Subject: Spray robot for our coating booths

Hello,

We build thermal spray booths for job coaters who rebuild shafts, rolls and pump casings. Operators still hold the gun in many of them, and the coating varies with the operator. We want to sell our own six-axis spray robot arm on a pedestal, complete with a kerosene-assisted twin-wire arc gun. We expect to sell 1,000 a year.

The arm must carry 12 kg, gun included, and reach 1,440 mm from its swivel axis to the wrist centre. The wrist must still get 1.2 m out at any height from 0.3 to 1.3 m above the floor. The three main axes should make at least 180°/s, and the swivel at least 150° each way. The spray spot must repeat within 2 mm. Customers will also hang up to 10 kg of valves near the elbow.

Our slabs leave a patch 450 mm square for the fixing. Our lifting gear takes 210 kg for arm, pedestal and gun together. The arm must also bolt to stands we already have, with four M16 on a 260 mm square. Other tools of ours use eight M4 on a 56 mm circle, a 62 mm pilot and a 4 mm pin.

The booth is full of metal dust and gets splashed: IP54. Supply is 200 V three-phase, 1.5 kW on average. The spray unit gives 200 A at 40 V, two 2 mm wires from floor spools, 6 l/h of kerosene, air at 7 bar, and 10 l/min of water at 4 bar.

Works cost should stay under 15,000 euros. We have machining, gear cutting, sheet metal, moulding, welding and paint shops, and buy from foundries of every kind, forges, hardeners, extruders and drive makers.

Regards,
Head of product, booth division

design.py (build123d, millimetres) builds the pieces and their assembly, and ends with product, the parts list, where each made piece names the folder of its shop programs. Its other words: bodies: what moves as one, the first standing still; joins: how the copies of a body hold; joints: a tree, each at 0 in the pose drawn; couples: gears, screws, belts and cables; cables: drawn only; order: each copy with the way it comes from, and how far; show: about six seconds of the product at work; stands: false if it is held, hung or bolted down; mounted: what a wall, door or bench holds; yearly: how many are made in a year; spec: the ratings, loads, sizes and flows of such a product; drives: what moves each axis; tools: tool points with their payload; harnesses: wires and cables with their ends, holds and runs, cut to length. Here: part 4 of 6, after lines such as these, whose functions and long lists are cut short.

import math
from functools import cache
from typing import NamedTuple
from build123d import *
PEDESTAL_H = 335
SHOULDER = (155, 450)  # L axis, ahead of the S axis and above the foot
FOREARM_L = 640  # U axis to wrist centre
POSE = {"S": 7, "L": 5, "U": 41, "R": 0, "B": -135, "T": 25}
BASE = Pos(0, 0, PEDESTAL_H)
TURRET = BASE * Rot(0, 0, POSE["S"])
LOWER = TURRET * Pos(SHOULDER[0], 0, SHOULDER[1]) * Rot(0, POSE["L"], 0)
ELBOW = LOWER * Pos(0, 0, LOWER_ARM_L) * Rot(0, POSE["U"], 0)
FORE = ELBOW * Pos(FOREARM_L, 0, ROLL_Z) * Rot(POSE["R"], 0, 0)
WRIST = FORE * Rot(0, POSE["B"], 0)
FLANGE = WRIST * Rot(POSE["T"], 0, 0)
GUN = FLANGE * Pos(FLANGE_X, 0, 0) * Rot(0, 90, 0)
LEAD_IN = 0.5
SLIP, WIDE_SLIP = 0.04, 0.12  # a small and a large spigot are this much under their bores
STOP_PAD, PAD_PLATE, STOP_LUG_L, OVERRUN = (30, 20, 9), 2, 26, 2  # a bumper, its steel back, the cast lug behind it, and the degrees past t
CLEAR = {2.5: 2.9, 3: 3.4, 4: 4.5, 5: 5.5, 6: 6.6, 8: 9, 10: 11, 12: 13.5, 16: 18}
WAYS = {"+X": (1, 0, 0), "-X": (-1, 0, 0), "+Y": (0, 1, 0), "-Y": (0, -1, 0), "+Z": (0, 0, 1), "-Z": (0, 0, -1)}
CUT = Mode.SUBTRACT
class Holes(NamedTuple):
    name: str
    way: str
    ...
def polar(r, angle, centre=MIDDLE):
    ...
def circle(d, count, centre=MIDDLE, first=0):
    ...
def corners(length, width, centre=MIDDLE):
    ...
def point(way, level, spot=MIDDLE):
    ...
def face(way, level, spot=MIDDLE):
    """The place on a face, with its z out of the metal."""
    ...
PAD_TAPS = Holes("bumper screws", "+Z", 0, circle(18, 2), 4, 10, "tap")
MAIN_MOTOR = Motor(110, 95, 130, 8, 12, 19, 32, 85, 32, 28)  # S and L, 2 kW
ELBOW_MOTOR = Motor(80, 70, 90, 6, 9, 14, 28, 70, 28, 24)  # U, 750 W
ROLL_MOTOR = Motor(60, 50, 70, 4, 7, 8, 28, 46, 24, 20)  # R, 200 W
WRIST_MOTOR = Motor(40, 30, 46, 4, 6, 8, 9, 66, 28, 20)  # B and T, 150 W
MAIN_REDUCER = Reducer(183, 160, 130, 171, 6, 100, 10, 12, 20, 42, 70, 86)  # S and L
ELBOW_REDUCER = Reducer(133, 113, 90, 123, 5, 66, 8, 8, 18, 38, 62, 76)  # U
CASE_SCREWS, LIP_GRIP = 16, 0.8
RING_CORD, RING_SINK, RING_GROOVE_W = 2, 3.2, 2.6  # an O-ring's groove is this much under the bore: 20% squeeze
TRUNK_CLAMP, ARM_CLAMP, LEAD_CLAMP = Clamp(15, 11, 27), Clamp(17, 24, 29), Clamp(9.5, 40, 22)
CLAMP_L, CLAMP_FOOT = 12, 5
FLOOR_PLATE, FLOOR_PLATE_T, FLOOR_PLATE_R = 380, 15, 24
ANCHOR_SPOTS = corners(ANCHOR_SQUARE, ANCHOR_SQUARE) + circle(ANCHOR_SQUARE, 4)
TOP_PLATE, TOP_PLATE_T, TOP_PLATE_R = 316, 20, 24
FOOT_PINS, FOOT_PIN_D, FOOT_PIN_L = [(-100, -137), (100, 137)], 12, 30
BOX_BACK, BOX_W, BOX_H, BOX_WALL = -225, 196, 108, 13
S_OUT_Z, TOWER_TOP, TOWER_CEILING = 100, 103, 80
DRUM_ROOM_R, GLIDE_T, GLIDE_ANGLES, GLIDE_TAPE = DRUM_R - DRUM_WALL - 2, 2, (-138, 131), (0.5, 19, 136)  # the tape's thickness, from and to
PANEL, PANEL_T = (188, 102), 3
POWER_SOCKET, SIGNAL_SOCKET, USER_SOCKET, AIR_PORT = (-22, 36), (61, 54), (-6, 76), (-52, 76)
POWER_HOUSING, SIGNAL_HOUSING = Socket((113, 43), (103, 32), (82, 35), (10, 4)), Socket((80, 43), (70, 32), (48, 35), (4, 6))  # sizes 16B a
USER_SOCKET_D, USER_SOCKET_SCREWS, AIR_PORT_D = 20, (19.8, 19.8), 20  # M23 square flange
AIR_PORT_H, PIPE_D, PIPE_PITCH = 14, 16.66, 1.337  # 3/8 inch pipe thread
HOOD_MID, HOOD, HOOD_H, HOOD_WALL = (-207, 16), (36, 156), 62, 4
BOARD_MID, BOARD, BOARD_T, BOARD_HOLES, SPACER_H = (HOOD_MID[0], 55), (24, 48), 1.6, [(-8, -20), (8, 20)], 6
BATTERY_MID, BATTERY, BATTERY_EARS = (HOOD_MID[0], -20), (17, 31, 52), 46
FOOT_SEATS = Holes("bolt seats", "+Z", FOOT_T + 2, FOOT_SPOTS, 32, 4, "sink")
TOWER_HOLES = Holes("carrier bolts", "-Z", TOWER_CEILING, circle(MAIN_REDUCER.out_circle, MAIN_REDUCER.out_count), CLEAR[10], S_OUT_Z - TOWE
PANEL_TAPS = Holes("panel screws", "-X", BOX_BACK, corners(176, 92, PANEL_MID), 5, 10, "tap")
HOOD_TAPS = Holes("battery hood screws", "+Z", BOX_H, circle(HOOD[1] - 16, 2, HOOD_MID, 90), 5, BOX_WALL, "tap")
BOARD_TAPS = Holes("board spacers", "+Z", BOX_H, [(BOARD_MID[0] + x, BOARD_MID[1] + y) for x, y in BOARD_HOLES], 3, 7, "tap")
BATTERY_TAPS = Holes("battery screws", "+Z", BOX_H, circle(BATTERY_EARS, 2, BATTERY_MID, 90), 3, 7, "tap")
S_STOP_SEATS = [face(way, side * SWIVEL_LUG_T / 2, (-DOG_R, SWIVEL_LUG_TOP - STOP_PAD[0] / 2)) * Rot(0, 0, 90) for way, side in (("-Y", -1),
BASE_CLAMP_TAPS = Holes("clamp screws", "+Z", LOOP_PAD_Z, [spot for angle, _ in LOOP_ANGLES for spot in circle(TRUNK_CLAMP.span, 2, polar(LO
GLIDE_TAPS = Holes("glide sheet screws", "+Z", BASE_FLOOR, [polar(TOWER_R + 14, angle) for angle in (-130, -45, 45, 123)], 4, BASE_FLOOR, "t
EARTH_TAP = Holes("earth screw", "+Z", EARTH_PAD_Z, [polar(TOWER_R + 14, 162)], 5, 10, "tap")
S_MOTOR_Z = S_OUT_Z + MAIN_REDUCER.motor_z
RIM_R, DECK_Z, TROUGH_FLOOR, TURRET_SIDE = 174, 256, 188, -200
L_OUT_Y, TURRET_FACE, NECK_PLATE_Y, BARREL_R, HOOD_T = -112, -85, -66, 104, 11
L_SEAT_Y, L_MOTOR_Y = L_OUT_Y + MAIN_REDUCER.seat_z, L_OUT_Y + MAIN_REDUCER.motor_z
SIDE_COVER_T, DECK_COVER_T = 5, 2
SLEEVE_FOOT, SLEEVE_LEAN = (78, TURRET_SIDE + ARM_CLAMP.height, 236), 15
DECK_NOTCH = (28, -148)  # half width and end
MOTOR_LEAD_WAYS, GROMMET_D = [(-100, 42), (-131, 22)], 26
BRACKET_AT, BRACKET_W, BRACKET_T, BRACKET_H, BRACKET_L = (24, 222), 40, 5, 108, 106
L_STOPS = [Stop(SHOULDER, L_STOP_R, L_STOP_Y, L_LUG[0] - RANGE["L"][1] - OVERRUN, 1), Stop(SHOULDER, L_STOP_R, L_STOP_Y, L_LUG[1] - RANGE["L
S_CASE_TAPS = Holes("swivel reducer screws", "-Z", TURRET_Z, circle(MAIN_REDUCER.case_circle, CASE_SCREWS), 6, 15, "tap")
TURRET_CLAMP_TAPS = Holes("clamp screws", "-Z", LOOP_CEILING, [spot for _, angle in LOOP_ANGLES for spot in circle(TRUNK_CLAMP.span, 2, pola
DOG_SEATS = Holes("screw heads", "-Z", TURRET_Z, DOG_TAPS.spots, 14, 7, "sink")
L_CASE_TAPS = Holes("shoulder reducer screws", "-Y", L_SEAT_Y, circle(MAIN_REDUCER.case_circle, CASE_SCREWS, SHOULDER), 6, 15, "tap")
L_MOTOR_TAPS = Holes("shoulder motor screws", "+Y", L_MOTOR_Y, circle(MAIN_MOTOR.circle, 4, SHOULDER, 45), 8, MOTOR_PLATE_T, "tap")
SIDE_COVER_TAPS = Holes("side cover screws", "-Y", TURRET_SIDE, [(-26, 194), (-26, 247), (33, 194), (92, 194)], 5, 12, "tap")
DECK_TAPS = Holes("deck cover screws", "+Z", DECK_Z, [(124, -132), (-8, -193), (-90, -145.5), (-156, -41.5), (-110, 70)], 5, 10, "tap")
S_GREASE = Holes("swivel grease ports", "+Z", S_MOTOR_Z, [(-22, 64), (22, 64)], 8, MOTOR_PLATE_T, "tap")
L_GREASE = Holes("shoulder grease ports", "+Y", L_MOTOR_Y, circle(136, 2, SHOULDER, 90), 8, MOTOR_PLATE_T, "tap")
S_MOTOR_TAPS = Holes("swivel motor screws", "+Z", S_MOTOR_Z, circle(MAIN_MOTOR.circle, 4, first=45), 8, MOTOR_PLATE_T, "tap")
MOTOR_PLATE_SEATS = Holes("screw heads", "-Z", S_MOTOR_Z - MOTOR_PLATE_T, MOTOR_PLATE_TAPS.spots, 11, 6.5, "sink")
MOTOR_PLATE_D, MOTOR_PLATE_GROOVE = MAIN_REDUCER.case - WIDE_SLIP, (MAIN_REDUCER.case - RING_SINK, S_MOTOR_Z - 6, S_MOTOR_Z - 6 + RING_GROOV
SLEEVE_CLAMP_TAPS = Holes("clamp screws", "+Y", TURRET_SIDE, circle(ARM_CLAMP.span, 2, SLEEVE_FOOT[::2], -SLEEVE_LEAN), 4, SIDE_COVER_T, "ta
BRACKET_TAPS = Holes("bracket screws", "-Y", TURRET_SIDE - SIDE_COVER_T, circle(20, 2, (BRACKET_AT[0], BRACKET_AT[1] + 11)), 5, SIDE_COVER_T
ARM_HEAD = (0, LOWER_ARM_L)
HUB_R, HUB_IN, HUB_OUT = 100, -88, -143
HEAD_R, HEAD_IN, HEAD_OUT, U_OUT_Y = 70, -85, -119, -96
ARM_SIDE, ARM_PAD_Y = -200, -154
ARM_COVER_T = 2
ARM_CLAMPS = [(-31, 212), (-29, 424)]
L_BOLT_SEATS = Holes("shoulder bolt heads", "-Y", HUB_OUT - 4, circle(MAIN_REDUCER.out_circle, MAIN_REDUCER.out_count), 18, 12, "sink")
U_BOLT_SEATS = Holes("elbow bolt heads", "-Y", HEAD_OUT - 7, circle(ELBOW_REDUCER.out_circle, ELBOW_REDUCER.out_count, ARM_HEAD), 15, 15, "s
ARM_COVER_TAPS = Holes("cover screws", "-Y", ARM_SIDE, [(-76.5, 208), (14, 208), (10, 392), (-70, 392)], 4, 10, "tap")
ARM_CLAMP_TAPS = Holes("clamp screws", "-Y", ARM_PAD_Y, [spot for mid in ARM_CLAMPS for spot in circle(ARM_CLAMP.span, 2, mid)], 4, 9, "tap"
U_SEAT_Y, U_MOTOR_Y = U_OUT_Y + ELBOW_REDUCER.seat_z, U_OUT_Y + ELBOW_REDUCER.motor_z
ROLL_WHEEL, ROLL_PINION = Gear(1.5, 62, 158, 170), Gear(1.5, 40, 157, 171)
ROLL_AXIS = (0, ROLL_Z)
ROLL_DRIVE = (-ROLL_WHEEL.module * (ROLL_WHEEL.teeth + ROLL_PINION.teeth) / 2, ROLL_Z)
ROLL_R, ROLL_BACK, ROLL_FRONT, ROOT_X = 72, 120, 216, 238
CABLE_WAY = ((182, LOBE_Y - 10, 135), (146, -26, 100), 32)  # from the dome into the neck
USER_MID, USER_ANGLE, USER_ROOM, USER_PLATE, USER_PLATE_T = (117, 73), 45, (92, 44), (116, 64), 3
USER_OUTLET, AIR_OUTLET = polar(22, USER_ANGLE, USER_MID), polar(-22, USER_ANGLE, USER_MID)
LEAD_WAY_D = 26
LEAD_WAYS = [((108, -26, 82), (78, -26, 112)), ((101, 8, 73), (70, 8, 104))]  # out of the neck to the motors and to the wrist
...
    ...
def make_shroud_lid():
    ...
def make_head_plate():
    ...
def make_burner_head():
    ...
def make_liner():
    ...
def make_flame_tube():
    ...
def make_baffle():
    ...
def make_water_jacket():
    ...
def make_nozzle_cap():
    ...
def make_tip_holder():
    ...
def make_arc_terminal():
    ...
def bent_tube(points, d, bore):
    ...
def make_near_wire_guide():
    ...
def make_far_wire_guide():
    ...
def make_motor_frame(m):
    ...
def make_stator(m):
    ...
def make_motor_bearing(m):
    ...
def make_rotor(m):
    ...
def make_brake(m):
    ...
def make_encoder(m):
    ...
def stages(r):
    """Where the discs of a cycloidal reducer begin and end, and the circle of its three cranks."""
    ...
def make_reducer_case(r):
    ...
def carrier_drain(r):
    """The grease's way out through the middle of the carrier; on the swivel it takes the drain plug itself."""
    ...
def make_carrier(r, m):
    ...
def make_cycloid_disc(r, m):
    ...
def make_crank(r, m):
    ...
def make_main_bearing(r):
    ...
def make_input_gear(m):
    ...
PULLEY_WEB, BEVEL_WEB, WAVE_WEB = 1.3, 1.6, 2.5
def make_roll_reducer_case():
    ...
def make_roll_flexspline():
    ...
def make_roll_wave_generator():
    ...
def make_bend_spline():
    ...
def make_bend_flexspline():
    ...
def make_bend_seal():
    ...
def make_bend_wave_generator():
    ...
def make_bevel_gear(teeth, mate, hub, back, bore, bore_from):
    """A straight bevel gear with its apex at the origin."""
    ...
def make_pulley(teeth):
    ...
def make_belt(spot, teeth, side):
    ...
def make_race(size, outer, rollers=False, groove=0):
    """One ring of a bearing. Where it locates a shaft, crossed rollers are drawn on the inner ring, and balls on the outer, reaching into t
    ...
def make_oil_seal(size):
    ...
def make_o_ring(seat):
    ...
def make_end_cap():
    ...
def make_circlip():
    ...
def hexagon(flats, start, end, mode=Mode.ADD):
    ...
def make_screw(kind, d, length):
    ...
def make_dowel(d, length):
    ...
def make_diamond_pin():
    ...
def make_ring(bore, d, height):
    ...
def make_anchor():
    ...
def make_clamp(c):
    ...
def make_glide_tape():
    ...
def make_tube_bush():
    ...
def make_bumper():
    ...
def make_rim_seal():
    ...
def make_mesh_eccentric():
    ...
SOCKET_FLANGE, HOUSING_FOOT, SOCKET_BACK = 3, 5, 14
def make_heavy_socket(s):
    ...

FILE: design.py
@cache
def make_user_socket():
    with BuildPart() as socket:
        slab(box(26, 26, r=3), "Z", 0, SOCKET_FLANGE)
        turn([(0, -SOCKET_BACK), (USER_SOCKET_D, -SOCKET_BACK, 1), (USER_SOCKET_D, 9), (23, 9), (23, 22, 1.5), (0, 22)])
        machine([Holes("screws", "+Z", SOCKET_FLANGE, corners(*USER_SOCKET_SCREWS), CLEAR[2.5], SOCKET_FLANGE)])
    return socket.part


@cache
def make_air_port():
    with BuildPart() as port:
        hexagon(24, 0, AIR_PORT_H)
        turn([(0, -SOCKET_BACK), (AIR_PORT_D, -SOCKET_BACK, 1), (AIR_PORT_D, 0), (0, 0)])
        turn([(0, -SOCKET_BACK), (5, -SOCKET_BACK), (5, 3), (PIPE_D, 3), (PIPE_D, AIR_PORT_H), (0, AIR_PORT_H)], CUT)
    return port.part


@cache
def make_port_plug():
    with BuildPart() as plug:
        tube(0, PIPE_D, AIR_PORT_H - 8, AIR_PORT_H + 2, 0.8)
        hexagon(8, AIR_PORT_H - 3, AIR_PORT_H + 2, CUT)
    return plug.part


@cache
def make_port_nut():
    with BuildPart() as nut:
        hexagon(24, 0, 5)
        tube(0, AIR_PORT_D, 0, 5, mode=CUT)
    return nut.part


@cache
def make_grommet():
    return turned([(18, -2), (GROMMET_D + 3, -2, 1), (GROMMET_D + 3, 0), (GROMMET_D, 0), (GROMMET_D, DECK_COVER_T), (GROMMET_D + 6, DECK_COVER_T), (GROMMET_D + 6, DECK_COVER_T + 3, 1), (18, DECK_COVER_T + 3),
                   (9.5, DECK_COVER_T), (9.5, 1)])


@cache
def make_neck_grommet(way=LEAD_WAY_D, bore=10.5):
    return turned([(way - 6, 0), (way + 2, 0, 1.5), (way + 2, 10), (way - 6, 10), (bore, 6), (bore, 4)])


def make_boot_grommet():
    x, y, z = SLEEVE_FOOT
    with BuildPart() as grommet:
        for lip, start in ((0, DECK_Z), (3, DECK_Z + DECK_COVER_T)):
            half, end = DECK_NOTCH[0] + lip, DECK_NOTCH[1] + lip
            slab([(x - half, TURRET_SIDE), (x + half, TURRET_SIDE, 5 + lip), (x + half, end, 20 + lip), (x - half, end, 20 + lip)], "Z", start, start + DECK_COVER_T)
        rod(SLEEVE_FOOT, point("+Y", y, polar(40, 90 - SLEEVE_LEAN, (x, z))), ARM_CLAMP.bore + 1, CUT)
    return grommet.part


def make_floor_grommet():
    (length, width, r), wall = FLOOR_SLOT_SIZE, MOTOR_ROOM[0][1] - TUNNEL_TOP
    with BuildPart() as grommet:
        for lip, start, end in ((4, -1.5, 0), (0, 0, wall), (3, wall, wall + 1)):
            slab(box(length + lip, width + lip, r=r + lip / 2), "Z", start, end)
        slab(box(length - 4, width - 4, r=r - 2), "Z", 0, wall + 1, mode=CUT)
        slab(disc(LEAD_CLAMP.bore / 2 + 0.4), "Z", -2, 0, mode=CUT)
    return grommet.part


def make_battery():
    with BuildPart() as pack:
        slab(box(BATTERY[0], BATTERY_EARS + 8, r=3), "Z", 0, 2)
        slab(box(*BATTERY[:2], r=7), "Z", 0, BATTERY[2], 1)
        machine([Holes("screws", "+Z", 2, circle(BATTERY_EARS, 2, first=90), CLEAR[3], 2)])
    return pack.part


FEED_DRIVE_TAPS = FEED_DRIVE_HOLES._replace(level=FEED_FAR - FEED_FLOOR, d=5, depth=12)
FEED_LEAD = (FEED_BACK - 14, 0, FEED_MOTOR_Z - 36)


def make_feed_motor():
    with BuildPart() as drive:
        slab(disc(FEED_MOTOR_D / 2, (0, FEED_MOTOR_Z)), "X", FEED_BACK - 0.5, FEED_BACK - FEED_MOTOR_L, 4)
        slab(disc(15, (0, FEED_MOTOR_Z)), "X", FEED_BACK - 1, 90)
        slab(box(80, 64, (128, 73), 8), "Y", -14, 14)  # worm gear
        slab(disc(8, polar(9, FEED_RISE - 90, FEED_NIP)), "Y", -WIRE_Y - 5, WIRE_Y + 5)  # sprung pressure rolls
        slab(box(16, 13, on_feed(CONDUIT_END, 0)[::2], 2), "Y", -WIRE_Y - 6, WIRE_Y + 6)  # collets for the conduits
        for side in (-1, 1):
            rod(on_feed(CONDUIT_END - 10, side), on_feed(CONDUIT_END, side), CONDUIT_D + 0.2, CUT)
            rod(on_feed(CONDUIT_END - 1, side), on_feed(CONDUIT_END + 10, side), 2.5, CUT)
        for spot in FEED_DRIVE_TAPS.spots:
            slab(disc(6, spot), "Y", FEED_DRIVE_TAPS.level, 14)
        rod(FEED_LEAD, (*FEED_LEAD[:2], FEED_MOTOR_Z), 10)
        slab(disc(5.03, FEED_ROLL_AT), "Y", -15, 15, mode=CUT)
        machine([FEED_DRIVE_TAPS])
    return drive.part


def make_feed_rolls():
    half = [(10, 14.05), (16, 14.05), (16, WIRE_Y - 5), (FEED_ROLL_D + 1, WIRE_Y - 5), (FEED_ROLL_D + 1, WIRE_Y - 1), (FEED_ROLL_D - 1, WIRE_Y), (FEED_ROLL_D + 1, WIRE_Y + 1), (FEED_ROLL_D + 1, WIRE_Y + 5), (0, WIRE_Y + 5)]
    return turned([(d, -z) for d, z in half[::-1]] + half)


UNION_L, FERRULE_L, ELBOW_BEND_R, COUPLING_L, PLUG_L, NOZZLE_STUD, NOZZLE_NOSE = 26, 30, 12, 112, 26, 10.5, 6.5
FITTING_L, ELBOW_END = UNION_L + FERRULE_L, face("-X", -ELBOW_BEND_R, (0, UNION_L + ELBOW_BEND_R))


@cache
def union():
    """The stud and the swivel nut of a hose fitting."""
    with BuildPart() as part:
        turn([(0, -STUD_L), (10, -STUD_L, LEAD_IN), (10, 0), (12, 0), (12, UNION_L), (0, UNION_L)])
        hexagon(14, 0, 8)
        hexagon(17, 11, 23)
        tube(0, 6, -STUD_L, UNION_L, mode=CUT)
    return part.part


@cache
def make_fitting():
    with BuildPart() as fitting:
        add(union())
        tube(6, 17, UNION_L, FITTING_L, 1)
    return fitting.part


def make_fuel_fitting():
    with BuildPart() as fitting:
        add(union())
        revolve(fitting.faces().sort_by(Axis.Z)[-1], Axis((-ELBOW_BEND_R, 0, UNION_L), WAYS["-Y"]), 90)
        add(ELBOW_END * turned([(6, 0), (14, 0, 1), (14, FERRULE_L, 1), (6, FERRULE_L)]))
    return fitting.part


def make_water_coupling():
    with BuildPart() as coupling:
        add(union())
        turn([(0, UNION_L), (20, UNION_L, 1), (20, FITTING_L, 1), (13, FITTING_L), (13, COUPLING_L - FERRULE_L), (17, COUPLING_L - FERRULE_L, 1), (17, COUPLING_L, 1), (0, COUPLING_L)])
        hexagon(17, FITTING_L + 10, FITTING_L + 20)
        tube(0, 6, UNION_L, COUPLING_L, mode=CUT)
    return coupling.part


def make_flame_spring():
    bore, d, thickness, height = FLAME_SPRING
    with BuildPart() as washer:
        with BuildSketch(Plane.XZ):
            with BuildLine():
                arcs = [ThreePointArc((-d / 2, z), (0, z + height - thickness), (d / 2, z)) for z in (0, thickness)]
                for k in (0, 1):
                    Line(arcs[0] @ k, arcs[1] @ k)
            make_face()
        extrude(amount=d, both=True)
        tube(bore, d - 0.1, 0, height + 1, mode=Mode.INTERSECT)
    return washer.part


def make_fuel_nozzle():
    with BuildPart() as nozzle:
        turn([(0, -NOZZLE_STUD), (NOZZLE_TAP.d, -NOZZLE_STUD, LEAD_IN), (NOZZLE_TAP.d, NOZZLE_NOSE, LEAD_IN), (0, NOZZLE_NOSE)])
        hexagon(11, 0, 3.5)
        turn([(0, -NOZZLE_STUD), (4, -NOZZLE_STUD), (4, NOZZLE_NOSE - 2), (0.6, NOZZLE_NOSE - 0.5), (0.6, NOZZLE_NOSE), (0, NOZZLE_NOSE)], CUT)
    return nozzle.part


def make_spark_plug():
    with BuildPart() as plug:
        turn([(0, -PLUG_REACH - 3), (2, -PLUG_REACH - 3), (2, -PLUG_REACH), (10, -PLUG_REACH, LEAD_IN), (10, 10), (9, PLUG_L - 5), (4, PLUG_L - 5), (4, PLUG_L), (0, PLUG_L)])
        hexagon(14, 0, 9)
    return plug.part


@cache
def make_cable_lug():
    (width, palm), (bore, barrel) = LUG_PALM, LUG_BARREL
    with BuildPart() as lug:
        slab(disc(barrel / 2, (0, barrel / 2)), "Y", -LUG_L, -11)
        slab([(-11, palm), (-11, barrel + 1), (-19, barrel + 1)], "X", -barrel, barrel, mode=CUT)
        slab(box(width, width + 4, (0, -2), 6), "Z", 0, palm)
        slab(disc(bore / 2, (0, barrel / 2)), "Y", -LUG_L, -19, mode=CUT)
        tube(0, LUG_WASHER[0], 0, palm, mode=CUT)
    return lug.part


@cache
def make_contact_tip():
    with BuildPart() as tip:
        turn([(TIP_BORE, -3), (3.6, -TIP_STUD), (6, -TIP_STUD, LEAD_IN), (6, 0), (TIP_D, 0), (TIP_D, TIP_L - 6), (4.5, TIP_L), (TIP_BORE, TIP_L)])
        for side in (-1, 1):  # flats for a tubular key
            slab(box(2, TIP_D, (side * 4, 0)), "Z", TIP_L - 10.5, TIP_L, mode=CUT)
    return tip.part


@cache
def make_tip_bush():
    shank, shank_l, collar, collar_l = TIP_BUSH
    bore, end = TIP_D + 0.02, collar_l + shank_l
    return turned([(bore, 0), (collar, 0), (collar, collar_l), (shank - 0.02, collar_l), (shank - 0.02, end, 0.3), (bore, end, 0.3)])


@cache
def make_guide_bush():
    shank, shank_l, collar, collar_l = GUIDE_BUSH
    return turned([(SLEEVE_D, -collar_l), (collar, -collar_l, 2), (collar, 0), (shank + 0.2, 0), (shank + 0.2, shank_l, LEAD_IN), (SLEEVE_D, shank_l)])


def make_guide_sleeve(side):
    return bent_tube(guide_path(side, TERMINAL_FRONT + 2), SLEEVE_D, GUIDE_D)


def make_wire_liner(side):
    return bent_tube(guide_path(side, WIRE_LINER_START, TIP_STUD), *WIRE_LINER)


# ================================================================ places
S_CARRIER, S_CASE = BASE * face("+Z", S_OUT_Z), TURRET * face("+Z", S_OUT_Z)
L_CARRIER, L_CASE = LOWER * face("+Y", L_OUT_Y), TURRET * face("+Y", L_OUT_Y, SHOULDER)
U_CARRIER, U_CASE = LOWER * face("+Y", U_OUT_Y, ARM_HEAD), ELBOW * face("+Y", U_OUT_Y)
S_MOTOR = TURRET * face("+Z", S_MOTOR_Z) * Rot(0, 0, 90)
L_MOTOR = TURRET * face("+Y", L_MOTOR_Y, SHOULDER) * Rot(0, 0, 180)
U_MOTOR = ELBOW * face("+Y", U_MOTOR_Y) * Rot(0, 0, -90)
R_MOTOR = ELBOW * face("-X", GEAR_COVER_BACK, ROLL_DRIVE) * Rot(0, 0, 90)
B_MOTOR, T_MOTOR = FORE * face("+Y", -CHEEK_OUT, B_MOTOR_SPOT), FORE * face("-Y", CHEEK_OUT, T_MOTOR_SPOT)
OVER = Rot(180, 0, 0)
ROLL_SEATS, ROLL_SPINDLE = ELBOW * face("+X", 0, ROLL_AXIS), FORE * face("+X", -FOREARM_L)
R_INPUT = ELBOW * face("+X", 0, ROLL_DRIVE) * Rot(0, 0, 180 / ROLL_PINION.teeth - POSE["R"] * ROLL_WHEEL.teeth / ROLL_PINION.teeth)
NEAR_CHEEK, FAR_CHEEK = FORE * face("-Y", 0), FORE * face("+Y", 0)
WRIST_SEATS, TOOL_SPINDLE, LAY_SEATS = WRIST * face("+X", 0), FLANGE * face("+X", 0), WRIST * face("+X", 0, LAYSHAFT)
LAY_ANGLE = 180 / T_PINION.teeth - POSE["T"] * RING_GEAR.teeth / T_PINION.teeth
LAY_SPINDLE = LAY_SEATS * Rot(0, 0, LAY_ANGLE)
T_INPUT = WRIST * face("+Y", 0) * Rot(0, 0, (180 - LAY_ANGLE * BEVEL_WHEEL_TEETH) / BEVEL_PINION_TEETH)
BARREL = GUN * face("+X", 0, (0, BARREL_Z))
MOTORS = {"S": (MAIN_MOTOR, S_MOTOR), "L": (MAIN_MOTOR, L_MOTOR), "U": (ELBOW_MOTOR, U_MOTOR), "R": (ROLL_MOTOR, R_MOTOR), "B": (WRIST_MOTOR, B_MOTOR), "T": (WRIST_MOTOR, T_MOTOR)}
MAIN_DRIVES, WRIST_DRIVES, MAIN_CASES, MAIN_CARRIERS = (S_MOTOR, L_MOTOR), (B_MOTOR, T_MOTOR), (S_CASE, L_CASE), (S_CARRIER, L_CARRIER)
INPUTS, CHEEKS = (NEAR_CHEEK, T_INPUT), (NEAR_CHEEK, FAR_CHEEK)


def up(z):
    return Pos(0, 0, z)


def seats(frame, holes, grip=0):
    """The place over each of these holes."""
    return [frame * face(holes.way, holes.level, spot) * up(grip) for spot in holes.spots]


def astride(frame, holes, k=0):
    """The place of a clamp on its two holes."""
    a, b = seats(frame, holes)[2 * k:2 * k + 2]
    return Location(Plane((a.position + b.position) / 2, x_dir=a.position - b.position, z_dir=a.z_axis.direction))


def motor_bearings(m, *motors):
    return [at * up(z) for at in motors for z in (2, m.frame_l - m.flange)]


def discs(r, *carriers):
    return [at * up(sum(stages(r)[:2]) / 2) * side for at in carriers for side in (Pos(), OVER)]


def cranks(r, *carriers):
    return [at * Pos(*spot) for at in carriers for spot in circle(stages(r)[2], 3)]


def main_bearings(r, *cases):
    return [at * up(z) for at in cases for z in (stages(r)[0] - 9, stages(r)[1])]


def shaft_end(axis, grip):
    m, at = MOTORS[axis]
    return [at * OVER * up(m.shaft_l + grip)]


FOOT_PIN_SEATS = [BASE * Location(Plane((*spot, 0), x_dir=Vector(FOOT_PINS[1]) - Vector(FOOT_PINS[0]), z_dir=WAYS["+Z"])) for spot in FOOT_PINS]
TRUNK_CLAMPS = [astride(frame, taps, k) for frame, taps in ((BASE, BASE_CLAMP_TAPS), (TURRET, TURRET_CLAMP_TAPS)) for k in (0, 1)]
SLEEVE_CLAMPS = [astride(TURRET, SLEEVE_CLAMP_TAPS), *[LOWER * face("-Y", ARM_PAD_Y, mid) for mid in ARM_CLAMPS], astride(ELBOW, DOME_CLAMP_TAPS)]
LEAD_CLAMPS = [astride(ELBOW, LEAD_CLAMP_TAPS), astride(FORE, TUNNEL_CLAMP_TAPS)]
MAIN_SOCKETS = [BASE * face("-X", PANEL_FACE, POWER_SOCKET), BASE * face("-X", PANEL_FACE, SIGNAL_SOCKET) * Rot(0, 0, -90)]
USER_SOCKETS = [BASE * face("-X", PANEL_FACE, USER_SOCKET), ELBOW * face("+Y", USER_FACE, USER_OUTLET)]
AIR_PORTS = [BASE * face("-X", PANEL_FACE, AIR_PORT), ELBOW * face("+Y", USER_FACE, AIR_OUTLET)]
FUEL_IN, AIR_IN, WATER_IN, WATER_OUT = [seat for port in (FUEL_INLET, AIR_INLET, JACKET_PORTS) for seat in seats(BARREL, port)]
TIPS = [GUN * Location(Plane(on_wire(TIP_GAP + TIP_L, side), z_dir=Vector(on_wire(0, side)) - Vector(on_wire(1, side)))) for side in (-1, 1)]
TERMINALS = [GUN * Pos(0, side * WIRE_Y, 0) for side in (-1, 1)]
LUGS = [seats(place, LUG_TAP)[0] for place in TERMINALS]

BUMPERS = {"S": [BASE * seat for seat in S_STOP_SEATS], "L": [TURRET * stop.seat for stop in L_STOPS], "U": [ELBOW * stop.seat for stop in U_STOPS]}
BEND_OUTPUT = WRIST * face("-Y", 0)
NECK_GROMMETS = [ELBOW * Location(Plane(start, z_dir=Vector(end) - Vector(start))) * up(17) for start, end in LEAD_WAYS]
DOME_GROMMET = ELBOW * Location(Plane(CABLE_WAY[1], z_dir=Vector(CABLE_WAY[0]) - Vector(CABLE_WAY[1]))) * up(66)  # shuts the neck's plugs off from the dome's open snout
TUBE_BUSHES = [ROLL_SEATS * face(way, x) for way, x in zip(("-Z", "+Z"), LEAD_TUBE_X)]

# Each set of screws: kind, thread, length, the body that carries it, and its places. All go in with thread locker.
SCREWS = {
    "foot": ("Cap", 16, 40, "base", seats(BASE, FOOT_SEATS, 3 - FOOT_SEATS.depth)),
    "S carrier": ("Cap", 10, 35, "base", seats(BASE, TOWER_HOLES)),
    "S drain": ("Set", 8, 10, "base", seats(S_CARRIER, carrier_drain(MAIN_REDUCER))),
    "panel": ("Cap", 5, 10, "base", seats(BASE, PANEL_TAPS, PANEL_T)),
    "sockets": ("Cap", 4, 8, "base", seats(BASE, SOCKET_TAPS, HOUSING_FOOT)),
    "user inlet": ("Cap", 2.5, 6, "base", seats(BASE, INLET_TAPS, SOCKET_FLANGE)),
    "hood": ("Cap", 5, 70, "base", seats(BASE, HOOD_TAPS, HOOD_H - 1.5)),
    "board": ("Cap", 3, 12, "base", seats(BASE, BOARD_TAPS, SPACER_H + BOARD_T)),
    "battery": ("Cap", 3, 6, "base", seats(BASE, BATTERY_TAPS, 2)),
    **{f"{axis} bumper {k}": ("Button", 4, 10, body, seats(place, PAD_TAPS, PAD_PLATE)) for axis, body in zip("SLU", ("base", "turret", "elbow")) for k, place in enumerate(BUMPERS[axis], 1)},
    "base clamp": ("Cap", 4, 12, "base", seats(BASE, BASE_CLAMP_TAPS, CLAMP_FOOT)),
    "glide sheet": ("Button", 4, 10, "base", seats(BASE, GLIDE_TAPS, GLIDE_T)),
    "earth": ("Cap", 5, 10, "base", seats(BASE, EARTH_TAP, 1)),
    "motor plate": ("Cap", 6, 16, "turret", seats(TURRET, MOTOR_PLATE_SEATS, -MOTOR_PLATE_SEATS.depth)),
    "S case": ("Cap", 6, 35, "turret", seats(TURRET, S_CASE_TAPS, MAIN_REDUCER.seat_z - MAIN_REDUCER.head_z)),
    "L case": ("Cap", 6, 35, "turret", seats(TURRET, L_CASE_TAPS, MAIN_REDUCER.seat_z - MAIN_REDUCER.head_z)),
    "S motor": ("Cap", 8, 25, "turret", seats(TURRET, S_MOTOR_TAPS, MAIN_MOTOR.flange)),
    "L motor": ("Cap", 8, 25, "turret", seats(TURRET, L_MOTOR_TAPS, MAIN_MOTOR.flange)),
    "S grease": ("Set", 8, 10, "turret", seats(TURRET, S_GREASE)),
    "L grease": ("Set", 8, 10, "turret", seats(TURRET, L_GREASE)),
    "turret clamp": ("Cap", 4, 12, "turret", seats(TURRET, TURRET_CLAMP_TAPS, CLAMP_FOOT)),
    "dog": ("Cap", 8, 20, "turret", seats(TURRET, DOG_SEATS, -DOG_SEATS.depth)),
    "sleeve clamp": ("Cap", 4, 10, "turret", seats(TURRET, SLEEVE_CLAMP_TAPS, CLAMP_FOOT)),
    "turret cover": ("Cap", 5, 16, "turret", seats(TURRET, SIDE_COVER_TAPS, SIDE_COVER_T)),
    "deck": ("Button", 5, 10, "turret", seats(TURRET, DECK_TAPS, DECK_COVER_T)),
    "bracket": ("Cap", 5, 10, "turret", seats(TURRET, BRACKET_TAPS, BRACKET_T)),
    "S gear": ("Cap", 6, 20, "S rotor", shaft_end("S", 8)),
    "L gear": ("Cap", 6, 20, "L rotor", shaft_end("L", 8)),
    "U gear": ("Cap", 5, 16, "U rotor", shaft_end("U", 8)),
    "L carrier": ("Cap", 10, 40, "lower arm", seats(LOWER, L_BOLT_SEATS, -L_BOLT_SEATS.depth)),
    "U carrier": ("Cap", 8, 30, "lower arm", seats(LOWER, U_BOLT_SEATS, -U_BOLT_SEATS.depth)),
    "drains": ("Set", 8, 10, "lower arm", [LOWER * face("-Y", HUB_OUT), LOWER * face("-Y", HEAD_OUT, ARM_HEAD)]),
    "arm foot clamp": ("Cap", 4, 12, "lower arm", seats(LOWER, ARM_CLAMP_TAPS, CLAMP_FOOT)[:2]),
    "arm head clamp": ("Cap", 4, 12, "lower arm", seats(LOWER, ARM_CLAMP_TAPS, CLAMP_FOOT)[2:]),
    "harness cover": ("Button", 4, 10, "lower arm", seats(LOWER, ARM_COVER_TAPS, ARM_COVER_T)),
    "U case": ("Cap", 5, 30, "elbow", seats(ELBOW, U_CASE_TAPS, ELBOW_REDUCER.seat_z - ELBOW_REDUCER.head_z)),
    "U motor": ("Cap", 6, 20, "elbow", seats(ELBOW, U_MOTOR_TAPS, ELBOW_MOTOR.flange)),
    "elbow grease": ("Set", 8, 10, "elbow", seats(ELBOW, U_GREASE) + seats(ELBOW, R_GREASE, -0.5)),
    "retainer": ("Cap", 5, 20, "elbow", seats(ROLL_SEATS, RETAINER_SEATS, -RETAINER_SEATS.depth)),
    "gear cover": ("Cap", 5, 20, "elbow", seats(ELBOW, GEAR_COVER_SEATS, -GEAR_COVER_SEATS.depth)),
    "R case": ("Cap", 4, 16, "elbow", seats(ELBOW, ROLL_UNIT_TAPS, ROLL_UNIT["flange_t"])),
    "R motor": ("Cap", 4, 16, "elbow", seats(ELBOW, R_MOTOR_TAPS, ROLL_MOTOR.flange)),
    "dome clamp": ("Cap", 4, 12, "elbow", seats(ELBOW, DOME_CLAMP_TAPS, CLAMP_FOOT)),
    "lead bracket": ("Cap", 5, 12, "elbow", seats(ELBOW, LEDGE_TAPS, LEAD_BRACKET_T)),
    "ledge clamp": ("Cap", 4, 10, "elbow", seats(ELBOW, LEAD_CLAMP_TAPS, CLAMP_FOOT)),
    "dome": ("Cap", 4, 16, "elbow", seats(ELBOW, DOME_SEATS, -DOME_SEATS.depth)),
    "user plate": ("Button", 4, 10, "elbow", seats(ELBOW, USER_TAPS, USER_PLATE_T)),
    "user socket": ("Cap", 2.5, 6, "elbow", seats(ELBOW, OUTLET_TAPS, SOCKET_FLANGE)),
    "R wave": ("Button", 3, 8, "R rotor", shaft_end("R", WAVE_WEB)),
    "R pinion": ("Cap", 5, 20, "R input", seats(R_INPUT, ROLL_PINION_HOLES)),
    "R wheel": ("Cap", 5, 60, "forearm", seats(ROLL_SPINDLE, ROLL_WHEEL_TAPS, ROLL_WHEEL_HOLES.depth)),
    "root": ("Cap", 6, 25, "forearm", seats(ROLL_SPINDLE, ROOT_TAPS, ROOT_T - 3)),
    "tunnel clamp": ("Cap", 4, 12, "forearm", seats(FORE, TUNNEL_CLAMP_TAPS, CLAMP_FOOT)),
    "B race": ("Cap", 3, 20, "forearm", seats(NEAR_CHEEK, BEND_UNIT_HOLES)),
    "bend housing": ("Button", 4, 8, "forearm", seats(FORE, B_HOUSING_TAPS, HOUSING_FLANGE_T)),
    "trunnion": ("Button", 4, 8, "forearm", seats(FORE, T_HOUSING_TAPS, HOUSING_FLANGE_T)),
    "B motor": ("Cap", 4, 10, "forearm", [B_MOTOR * Pos(x, -y, WRIST_MOTOR.flange) for x, y in MOUNT_TAPS.spots]),
    "T motor": ("Cap", 4, 10, "forearm", [T_MOTOR * Pos(x, -y, WRIST_MOTOR.flange) for x, y in MOUNT_TAPS.spots]),
    "B mount": ("Button", 4, 10, "forearm", seats(FORE, B_MOUNT_TAPS, MOUNT_T)),
    "T mount": ("Button", 4, 10, "forearm", seats(FORE, T_MOUNT_TAPS, MOUNT_T)),
    "near cover": ("Cap", 4, 16, "forearm", seats(FORE, NEAR_COVER_TAPS, COVER_GRIP)),
    "far cover": ("Cap", 4, 16, "forearm", seats(FORE, FAR_COVER_TAPS, COVER_GRIP)),
    "B motor pulley": ("Button", 3, 8, "B rotor", shaft_end("B", PULLEY_WEB)),
    "T motor pulley": ("Button", 3, 8, "T rotor", shaft_end("T", PULLEY_WEB)),
    "B pulley": ("Button", 3, 8, "B input", [NEAR_CHEEK * up(SHAFT_END + PULLEY_WEB)]),
    "T pulley": ("Button", 3, 8, "T input", [T_INPUT * up(SHAFT_END + PULLEY_WEB)]),
    "B nose": ("Button", 3, 12, "B input", [NEAR_CHEEK * up(BEND_WAVE_Y) * OVER]),
    "T nose": ("Button", 3, 8, "T input", [T_INPUT * up(NOSE_Y - BEVEL_WEB) * OVER]),
    "B spline": ("Cap", 4, 12, "wrist", seats(BEND_OUTPUT, BEND_OUT_SEATS, -BEND_OUT_SEATS.depth)),
    "bend flange": ("Cap", 4, 18, "wrist", seats(WRIST, EAR_SEATS, -EAR_SEATS.depth)),
    "B grease in": ("Set", 6, 6, "wrist", seats(WRIST, B_GREASE_IN)),
    "B grease out": ("Set", 4, 5, "forearm", seats(NEAR_CHEEK, B_GREASE_OUT)),
    "T grease in": ("Set", 6, 6, "wrist", [seats(WRIST, port, -0.5)[0] for port in T_GREASE[:2]]),
    "T grease out": ("Set", 6, 6, "wrist", [seats(WRIST, port, -0.5)[0] for port in T_GREASE[2:]]),
    "seal holder": ("Cap", 3, 16, "wrist", seats(WRIST_SEATS, HOLDER_SEATS, -HOLDER_SEATS.depth)),
    "bevel wheel": ("Button", 3, 8, "T pinion", [LAY_SPINDLE * up(LAY_END - BEVEL_WEB) * OVER]),
    "ring gear": ("Cap", 3, 8, "flange", seats(TOOL_SPINDLE, CLAMP_RING_SEATS, -CLAMP_RING_SEATS.depth)),
    "tool flange": ("Cap", 4, 18, "flange", seats(TOOL_SPINDLE, FLANGE_SEATS, -FLANGE_SEATS.depth)),
    "adapter": ("Cap", 4, 12, "flange", seats(GUN, ADAPTER_HOLES)),
    "gun": ("Cap", 6, 25, "flange", seats(GUN, FEED_FOOT_TAPS, ADAPTER_TOP - ADAPTER_UNDER)),
    "burner": ("Cap", 6, 35, "flange", seats(BARREL, BURNER_TAPS, HEAD_PLATE_T + BURNER_HOLES.depth + BURNER_WASHER[2])),
    "stays": ("Cap", 6, 60, "flange", seats(BARREL, STAY_TAPS, HEAD_PLATE_T + STAY_HOLES.depth + BURNER_WASHER[2])),
    "feed drive": ("Cap", 5, 16, "flange", seats(GUN, FEED_DRIVE_HOLES)),
    "feed lid": ("Button", 4, 12, "flange", seats(GUN, FEED_LID_TAPS, FEED_LID_T)),
    "far feed lid": ("Button", 4, 12, "flange", seats(GUN, FAR_LID_TAPS, FEED_LID_T)),
    "jacket": ("Cap", 4, 16, "flange", seats(BARREL, JACKET_TAPS, JACKET_FLANGE - HEAD_FRONT)),
    "terminals": ("Cap", 5, 20, "flange", seats(GUN, TERMINAL_TAPS, TERMINAL[0] - TERMINAL_SEATS.depth)),
    "lugs": ("Cap", 8, 20, "flange", [at * up(LUG_PALM[1] + LUG_WASHER[2]) for at in LUGS]),
    "shroud": ("Cap", 5, 30, "flange", seats(GUN, SHROUD_SEATS, -SHROUD_SEATS.depth)),
    "shroud lid": ("Cap", 5, 20, "flange", seats(GUN, SHROUD_LID_SEATS, -SHROUD_LID_SEATS.depth)),
    **{f"cap {k}": ("Set", 5, 10, "flange", seats(GUN, tap, 10 + (JACKET_NOSE - TIP_HOLDER[1]) / 2 - DIMPLE)) for k, tap in enumerate(CAP_TAPS, 1)},
}


def screws(*size):
    return [at * make_screw(*size) for row in SCREWS.values() if row[:3] == size for at in row[4]]


def each(places, piece):
    return [at * piece for at in places]


if __name__ == "__main__":
    assembly = Compound(children=[
        Pos() * make_floor_plate(),  # Floor plate-1
        up(FLOOR_PLATE_T) * make_column(),  # Column-1
        up(PEDESTAL_H - TOP_PLATE_T) * make_top_plate(),  # Top plate-1
        *each([Pos(*spot) for spot in ANCHOR_SPOTS], make_anchor()),  # Anchor
        BASE * make_base(),  # Base-1
        FOOT_PIN_SEATS[0] * up(-FOOT_PIN_L / 2) * make_dowel(FOOT_PIN_D, FOOT_PIN_L),  # Foot dowel-1
        FOOT_PIN_SEATS[1] * make_diamond_pin(),  # Diamond pin-1
        *each(seats(BASE, FOOT_SEATS, -FOOT_SEATS.depth), make_ring(17, 30, 3)),  # Foot washer
        BASE * make_panel(),  # Panel-1
        MAIN_SOCKETS[0] * make_heavy_socket(POWER_HOUSING),  # Main socket-1
        MAIN_SOCKETS[1] * make_heavy_socket(SIGNAL_HOUSING),  # Signal socket-1
        *each(USER_SOCKETS, make_user_socket()),  # User socket
        *each(AIR_PORTS, make_air_port()),  # Air port
        *each(AIR_PORTS, make_port_plug()),  # Port plug
        *each([at * OVER * up(PANEL_T) for at in AIR_PORTS], make_port_nut()),  # Port nut
        BASE * make_battery_hood(),  # Battery hood-1
        BASE * Pos(*BOARD_MID, BOX_H + SPACER_H) * make_battery_board(),  # Battery board-1
        *each(seats(BASE, BOARD_TAPS), make_ring(3.2, 6, SPACER_H)),  # Board spacer
        BASE * Pos(*BATTERY_MID, BOX_H) * make_battery(),  # Battery-1
        BASE * make_rim_seal(),  # Rim seal-1
        BASE * make_glide_sheet(),  # Glide sheet-1
        BASE * make_glide_tape(),  # Glide tape-1
        TURRET * make_turret(),  # Turret-1
        TURRET * make_swivel_dog(),  # Swivel dog-1
        TURRET * make_motor_plate(),  # Motor plate-1
        TURRET * make_deck_cover(),  # Deck cover-1
        *each([TURRET * Pos(*spot, DECK_Z) for spot in MOTOR_LEAD_WAYS], make_grommet()),  # Grommet
        TURRET * make_boot_grommet(),  # Boot grommet-1
        TURRET * make_turret_cover(),  # Turret cover-1
        TURRET * make_hose_bracket(),  # Hose bracket-1
        *each(BUMPERS["S"] + BUMPERS["L"] + BUMPERS["U"], make_bumper()),  # Bumper
        *each(TRUNK_CLAMPS, make_clamp(TRUNK_CLAMP)),  # Trunk clamp
        *each(SLEEVE_CLAMPS, make_clamp(ARM_CLAMP)),  # Sleeve clamp
        *each(LEAD_CLAMPS, make_clamp(LEAD_CLAMP)),  # Lead clamp
        *each(MAIN_CASES, make_reducer_case(MAIN_REDUCER)),  # Main reducer case
        *each(MAIN_CARRIERS, make_carrier(MAIN_REDUCER, MAIN_MOTOR)),  # Main reducer carrier
        *each(discs(MAIN_REDUCER, *MAIN_CARRIERS), make_cycloid_disc(MAIN_REDUCER, MAIN_MOTOR)),  # Main reducer disc
        *each(cranks(MAIN_REDUCER, *MAIN_CARRIERS), make_crank(MAIN_REDUCER, MAIN_MOTOR)),  # Main reducer crank
        *each(main_bearings(MAIN_REDUCER, *MAIN_CASES), make_main_bearing(MAIN_REDUCER)),  # Main reducer bearing
        *each([at * up(11) * OVER for at in MAIN_CASES], make_oil_seal((MAIN_REDUCER.carrier - LIP_GRIP, MAIN_REDUCER.case - 10, 6))),  # Main reducer seal
        *each([at * up(MAIN_REDUCER.seat_z + 7.3) for at in MAIN_CASES] + [TURRET * up(MOTOR_PLATE_GROOVE[1] + RING_GROOVE_W / 2)], make_o_ring(MAIN_REDUCER.case)),  # Main reducer O-ring
        *each(MAIN_DRIVES, make_input_gear(MAIN_MOTOR)),  # Main input gear
        *each([U_CASE], make_reducer_case(ELBOW_REDUCER)),  # Elbow reducer case
        *each([U_CARRIER], make_carrier(ELBOW_REDUCER, ELBOW_MOTOR)),  # Elbow reducer carrier
        *each(discs(ELBOW_REDUCER, U_CARRIER), make_cycloid_disc(ELBOW_REDUCER, ELBOW_MOTOR)),  # Elbow reducer disc
        *each(cranks(ELBOW_REDUCER, U_CARRIER), make_crank(ELBOW_REDUCER, ELBOW_MOTOR)),  # Elbow reducer crank
        *each(main_bearings(ELBOW_REDUCER, U_CASE), make_main_bearing(ELBOW_REDUCER)),  # Elbow reducer bearing
        *each([at * up(11) * OVER for at in [U_CASE]], make_oil_seal((ELBOW_REDUCER.carrier - LIP_GRIP, ELBOW_REDUCER.case - 10, 6))),  # Elbow reducer seal
        *each([at * up(ELBOW_REDUCER.seat_z + 7.3) for at in [U_CASE]], make_o_ring(ELBOW_REDUCER.case)),  # Elbow reducer O-ring
        *each([U_MOTOR], make_input_gear(ELBOW_MOTOR)),  # Elbow input gear
        *each(MAIN_DRIVES, make_motor_frame(MAIN_MOTOR)),  # Main motor frame

        *each(MAIN_DRIVES, make_stator(MAIN_MOTOR)),  # Main motor stator
        *each(MAIN_DRIVES, make_rotor(MAIN_MOTOR)),  # Main motor rotor
        *each(MAIN_DRIVES, make_brake(MAIN_MOTOR)),  # Main motor brake
        *each(MAIN_DRIVES, make_encoder(MAIN_MOTOR)),  # Main motor encoder
        *each(motor_bearings(MAIN_MOTOR, *MAIN_DRIVES), make_motor_bearing(MAIN_MOTOR)),  # Main motor bearing
        U_MOTOR * make_motor_frame(ELBOW_MOTOR),  # Elbow motor frame-1
        U_MOTOR * make_stator(ELBOW_MOTOR),  # Elbow motor stator-1
        U_MOTOR * make_rotor(ELBOW_MOTOR),  # Elbow motor rotor-1
        U_MOTOR * make_brake(ELBOW_MOTOR),  # Elbow motor brake-1
        U_MOTOR * make_encoder(ELBOW_MOTOR),  # Elbow motor encoder-1
        *each(motor_bearings(ELBOW_MOTOR, U_MOTOR), make_motor_bearing(ELBOW_MOTOR)),  # Elbow motor bearing
        R_MOTOR * make_motor_frame(ROLL_MOTOR),  # Roll motor frame-1
        R_MOTOR * make_stator(ROLL_MOTOR),  # Roll motor stator-1
        R_MOTOR * make_rotor(ROLL_MOTOR),  # Roll motor rotor-1
        R_MOTOR * make_brake(ROLL_MOTOR),  # Roll motor brake-1
        R_MOTOR * make_encoder(ROLL_MOTOR),  # Roll motor encoder-1
        *each(motor_bearings(ROLL_MOTOR, R_MOTOR), make_motor_bearing(ROLL_MOTOR)),  # Roll motor bearing
        *each(WRIST_DRIVES, make_motor_frame(WRIST_MOTOR)),  # Wrist motor frame
        *each(WRIST_DRIVES, make_stator(WRIST_MOTOR)),  # Wrist motor stator
        *each(WRIST_DRIVES, make_rotor(WRIST_MOTOR)),  # Wrist motor rotor
        *each(WRIST_DRIVES, make_brake(WRIST_MOTOR)),  # Wrist motor brake
        *each(WRIST_DRIVES, make_encoder(WRIST_MOTOR)),  # Wrist motor encoder
        *each(motor_bearings(WRIST_MOTOR, *WRIST_DRIVES), make_motor_bearing(WRIST_MOTOR)),  # Wrist motor bearing
        LOWER * make_lower_arm(),  # Lower arm-1
        LOWER * make_harness_cover(),  # Harness cover-1
        ELBOW * make_elbow_housing(),  # Elbow housing-1
        ELBOW * make_dome(),  # Dome-1
        ELBOW * make_user_plate(),  # User plate-1
        ELBOW * make_gear_cover(),  # Gear cover-1
        *each(NECK_GROMMETS, make_neck_grommet()),  # Neck grommet
        DOME_GROMMET * make_neck_grommet(CABLE_WAY[2], ARM_CLAMP.bore + 0.5),  # Dome grommet-1
        ELBOW * make_lead_bracket(),  # Lead bracket-1
        ROLL_SEATS * make_lead_tube(),  # Lead tube-1
        *each(TUBE_BUSHES, make_tube_bush()),  # Tube bush
        *each(seats(ELBOW, GEAR_COVER_PINS, -8)[:1] + seats(ROLL_SPINDLE, ROOT_PIN, -8), make_dowel(5, 16)),  # Dowel
        seats(ELBOW, GEAR_COVER_PINS)[1] * make_mesh_eccentric(),  # Mesh eccentric-1
        ELBOW * face("+X", ROLL_BACK, ROLL_DRIVE) * make_roll_reducer_case(),  # Roll reducer case-1
        R_INPUT * up(ROLL_BACK) * make_roll_flexspline(),  # Roll flexspline-1
        R_MOTOR * make_roll_wave_generator(),  # Roll wave generator-1
        R_INPUT * make_roll_pinion(),  # Roll pinion-1
        ROLL_SPINDLE * make_roll_wheel(),  # Roll wheel-1
        ROLL_SPINDLE * make_roll_shaft(),  # Roll shaft-1
        ROLL_SPINDLE * up(ROLL_BEARING_X) * make_race(ROLL_BEARING, False, True),  # Roll bearing inner-1
        ROLL_SEATS * up(ROLL_BEARING_X) * make_race(ROLL_BEARING, True, True),  # Roll bearing outer-1
        ROLL_SEATS * make_seal_retainer(),  # Seal retainer-1
        ROLL_SEATS * up(ROLL_SEAL_X) * make_oil_seal(ROLL_SEAL),  # Roll seal-1
        ROLL_SEATS * up(ROLL_BACK) * OVER * make_oil_seal(TUBE_SEAL),  # Tube seal-1
        FORE * make_forearm(),  # Forearm-1
        FORE * Pos(*FLOOR_SLOT, TUNNEL_TOP) * make_floor_grommet(),  # Floor grommet-1
        FORE * make_near_cover(),  # Near cover-1
        FORE * make_far_cover(),  # Far cover-1
        *each([at * OVER for at in WRIST_DRIVES], make_motor_mount()),  # Motor mount
        *each([at * OVER * up(-CHEEK_OUT) for at in WRIST_DRIVES] + [NEAR_CHEEK], make_pulley(SMALL_TEETH)),  # Small pulley
        T_INPUT * make_pulley(LARGE_TEETH),  # Large pulley-1
        FORE * make_belt(B_MOTOR_SPOT, SMALL_TEETH, -1),  # Bend belt-1
        FORE * make_belt(T_MOTOR_SPOT, LARGE_TEETH, 1),  # Flange belt-1
        NEAR_CHEEK * make_bend_housing(),  # Bend housing-1
        FAR_CHEEK * make_trunnion(),  # Trunnion-1
        *each(INPUTS, make_input_shaft()),  # Input shaft
        *each([at * up(INNER_BEARING_Y) for at in INPUTS], make_race(INNER_BEARING, False)),  # Bearing 6803 inner
        *each([at * up(INNER_BEARING_Y) for at in CHEEKS], make_race(INNER_BEARING, True)),  # Bearing 6803 outer
        *each([at * up(OUTER_BEARING_Y) for at in INPUTS], make_race(OUTER_BEARING, False, groove=RACEWAY)),  # Bearing 6902 inner
        *each([at * up(OUTER_BEARING_Y) for at in CHEEKS], make_race(OUTER_BEARING, True, groove=RACEWAY)),  # Bearing 6902 outer
        *each([at * up(CIRCLIP_Y) for at in CHEEKS], make_circlip()),  # Circlip
        NEAR_CHEEK * make_bend_wave_generator(),  # Bend wave generator-1
        FORE * face("-Y", B_OUT_Y) * make_bend_flexspline(),  # Bend flexspline-1
        FORE * face("-Y", B_OUT_Y) * make_bend_seal(),  # Bend seal-1
        WRIST * face("-Y", B_OUT_Y) * make_bend_spline(),  # Bend circular spline-1
        BEND_OUTPUT * make_bend_flange(),  # Bend flange-1
        WRIST * make_wrist_body(),  # Wrist body-1
        FAR_CHEEK * up(TRUNNION_Y) * make_race(TRUNNION_BEARING, False),  # Trunnion bearing inner-1
        FAR_CHEEK * up(TRUNNION_Y) * make_race(TRUNNION_BEARING, True),  # Trunnion bearing outer-1
        T_INPUT * up(LAYSHAFT[0]) * make_bevel_gear(BEVEL_PINION_TEETH, BEVEL_WHEEL_TEETH, BEVEL_HUB, NOSE_Y + NOSE_L - SHIM - LAYSHAFT[0], NOSE_D, NOSE_Y - LAYSHAFT[0]),  # Bevel pinion-1
        LAY_SPINDLE * make_bevel_gear(BEVEL_WHEEL_TEETH, BEVEL_PINION_TEETH, BEVEL_HUB, LAY_BEARING_X[0] - SHIM, LAY_BEARING[0], LAY_END),  # Bevel wheel-1
        T_INPUT * up(NOSE_Y + NOSE_L - SHIM) * make_ring(NOSE_D + 0.1, BEVEL_HUB, SHIM),  # Pinion shim-1
        LAY_SPINDLE * up(LAY_BEARING_X[0] - SHIM) * make_ring(LAY_BEARING[0] + 0.1, BEVEL_HUB, SHIM),  # Wheel shim-1
        LAY_SPINDLE * make_pinion_shaft(),  # Pinion shaft-1
        LAY_SEATS * up(NEEDLE_X) * make_ring(NEEDLE_BEARING[0] + SLIP, *NEEDLE_BEARING[1:]),  # Needle bearing-1
        *each([LAY_SPINDLE * up(x) for x in LAY_BEARING_X], make_race(LAY_BEARING, False)),  # Bearing 688 inner
        *each([LAY_SEATS * up(x) for x in LAY_BEARING_X], make_race(LAY_BEARING, True)),  # Bearing 688 outer
        LAY_SEATS * up(WRIST_BACK + LEAD_IN) * make_end_cap(),  # End cap-1
        WRIST_SEATS * up(GEAR_FLOOR) * OVER * make_oil_seal(HUB_SEAL),  # Hub seal-1
        TOOL_SPINDLE * make_ring_gear(),  # Ring gear-1
        TOOL_SPINDLE * make_clamp_ring(),  # Clamp ring-1
        TOOL_SPINDLE * up(FLANGE_BEARING_X) * make_race(FLANGE_BEARING, False, True),  # Flange bearing inner-1
        WRIST_SEATS * up(FLANGE_BEARING_X) * make_race(FLANGE_BEARING, True, True),  # Flange bearing outer-1
        WRIST_SEATS * Pos(0, MESH_RING_THROW) * make_mesh_ring(),  # Mesh ring-1
        WRIST_SEATS * make_seal_holder(),  # Seal holder-1
        WRIST_SEATS * up(FLANGE_SEAL_X) * make_oil_seal(FLANGE_SEAL),  # Flange seal-1
        TOOL_SPINDLE * make_tool_flange(),  # Tool flange-1
        *each(seats(TOOL_SPINDLE, TOOL_PIN, -5), make_dowel(4, 10)),  # Tool dowel
        GUN * make_gun_adapter(),  # Gun adapter-1
        GUN * make_feed_housing(),  # Feed housing-1
        GUN * make_feed_lid(),  # Feed lid-1
        GUN * make_far_feed_lid(),  # Far feed lid-1
        GUN * make_feed_motor(),  # Feed motor-1
        GUN * face("+Y", 0, FEED_ROLL_AT) * make_feed_rolls(),  # Feed rolls-1
        BARREL * make_head_plate(),  # Head plate-1
        BARREL * make_burner_head(),  # Burner head-1
        *each(seats(BARREL, BURNER_TAPS, HEAD_PLATE_T + BURNER_HOLES.depth) + seats(BARREL, STAY_TAPS, HEAD_PLATE_T + STAY_HOLES.depth), make_ring(*BURNER_WASHER)),  # Burner washer
        BARREL * make_liner(),  # Liner-1
        BARREL * make_flame_tube(),  # Flame tube-1
        BARREL * make_baffle(),  # Baffle-1
        *each([BARREL * up(start + RING_GROOVE_W / 2) for _, start, _ in LINER_GROOVES[:2]], make_o_ring(BARREL_BORE)),  # Jacket O-ring
        BARREL * up(LINER_GROOVES[2][1] + RING_GROOVE_W / 2) * make_o_ring(NECK_D),  # Neck O-ring-1
        BARREL * make_water_jacket(),  # Water jacket-1
        GUN * make_tip_holder(),  # Tip holder-1
        GUN * make_near_wire_guide(),  # Near wire guide-1
        GUN * make_far_wire_guide(),  # Far wire guide-1
        GUN * make_guide_sleeve(-1),  # Near guide sleeve-1
        GUN * make_guide_sleeve(1),  # Far guide sleeve-1
        GUN * make_wire_liner(-1),  # Near wire liner-1
        GUN * make_wire_liner(1),  # Far wire liner-1
        *each([BARREL * Pos(side * GUIDE_Y, 0, JACKET_FRONT) for side in (-1, 1)], make_guide_bush()),  # Guide bush
        *each(TIPS, make_contact_tip()),  # Contact tip
        *each(TIPS, make_tip_bush()),  # Tip bush
        *each(TERMINALS, make_arc_terminal()),  # Arc terminal
        *each(LUGS, make_cable_lug()),  # Cable lug
        *each([at * up(LUG_PALM[1]) for at in LUGS], make_ring(*LUG_WASHER)),  # Lug washer
        GUN * make_terminal_shroud(),  # Terminal shroud-1
        GUN * make_shroud_lid(),  # Shroud lid-1
        BARREL * make_nozzle_cap(),  # Nozzle cap-1
        BARREL * up(CAP_GROOVE[1] + RING_GROOVE_W / 2) * make_o_ring(CAP_GROOVE[0]),  # Cap O-ring-1
        BARREL * up(CHAMBER_FLOOR + NOZZLE_SEAL[2]) * make_fuel_nozzle(),  # Fuel nozzle-1
        BARREL * up(CHAMBER_FLOOR) * make_ring(*NOZZLE_SEAL),  # Nozzle seal-1
        BARREL * up(CHAMBER_FLOOR) * make_flame_spring(),  # Flame tube washer-1
        *each([AIR_IN, WATER_OUT], make_fitting()),  # Hose fitting
        FUEL_IN * make_fuel_fitting(),  # Fuel fitting-1
        WATER_IN * make_water_coupling(),  # Water coupling-1
        *each(seats(BARREL, PLUG_PORT), make_spark_plug()),  # Spark plug
        *screws("Button", 3, 8),  # Button screw M3x8
        *screws("Button", 3, 12),  # Button screw M3x12
        *screws("Button", 4, 8),  # Button screw M4x8
        *screws("Button", 4, 10),  # Button screw M4x10
        *screws("Button", 4, 12),  # Button screw M4x12
        *screws("Button", 5, 10),  # Button screw M5x10
        *screws("Cap", 2.5, 6),  # Cap screw M2.5x6
        *screws("Cap", 3, 6),  # Cap screw M3x6
        *screws("Cap", 3, 8),  # Cap screw M3x8
        *screws("Cap", 3, 12),  # Cap screw M3x12
        *screws("Cap", 3, 16),  # Cap screw M3x16
        *screws("Cap", 3, 20),  # Cap screw M3x20
        *screws("Cap", 4, 8),  # Cap screw M4x8
        *screws("Cap", 4, 10),  # Cap screw M4x10
        *screws("Cap", 4, 12),  # Cap screw M4x12
        *screws("Cap", 4, 16),  # Cap screw M4x16
        *screws("Cap", 4, 18),  # Cap screw M4x18
        *screws("Cap", 5, 10),  # Cap screw M5x10
        *screws("Cap", 5, 12),  # Cap screw M5x12
        *screws("Cap", 5, 16),  # Cap screw M5x16
        *screws("Cap", 5, 20),  # Cap screw M5x20
        *screws("Cap", 5, 30),  # Cap screw M5x30
        *screws("Cap", 5, 60),  # Cap screw M5x60
        *screws("Cap", 5, 70),  # Cap screw M5x70
        *screws("Cap", 6, 16),  # Cap screw M6x16
        *screws("Cap", 6, 20),  # Cap screw M6x20
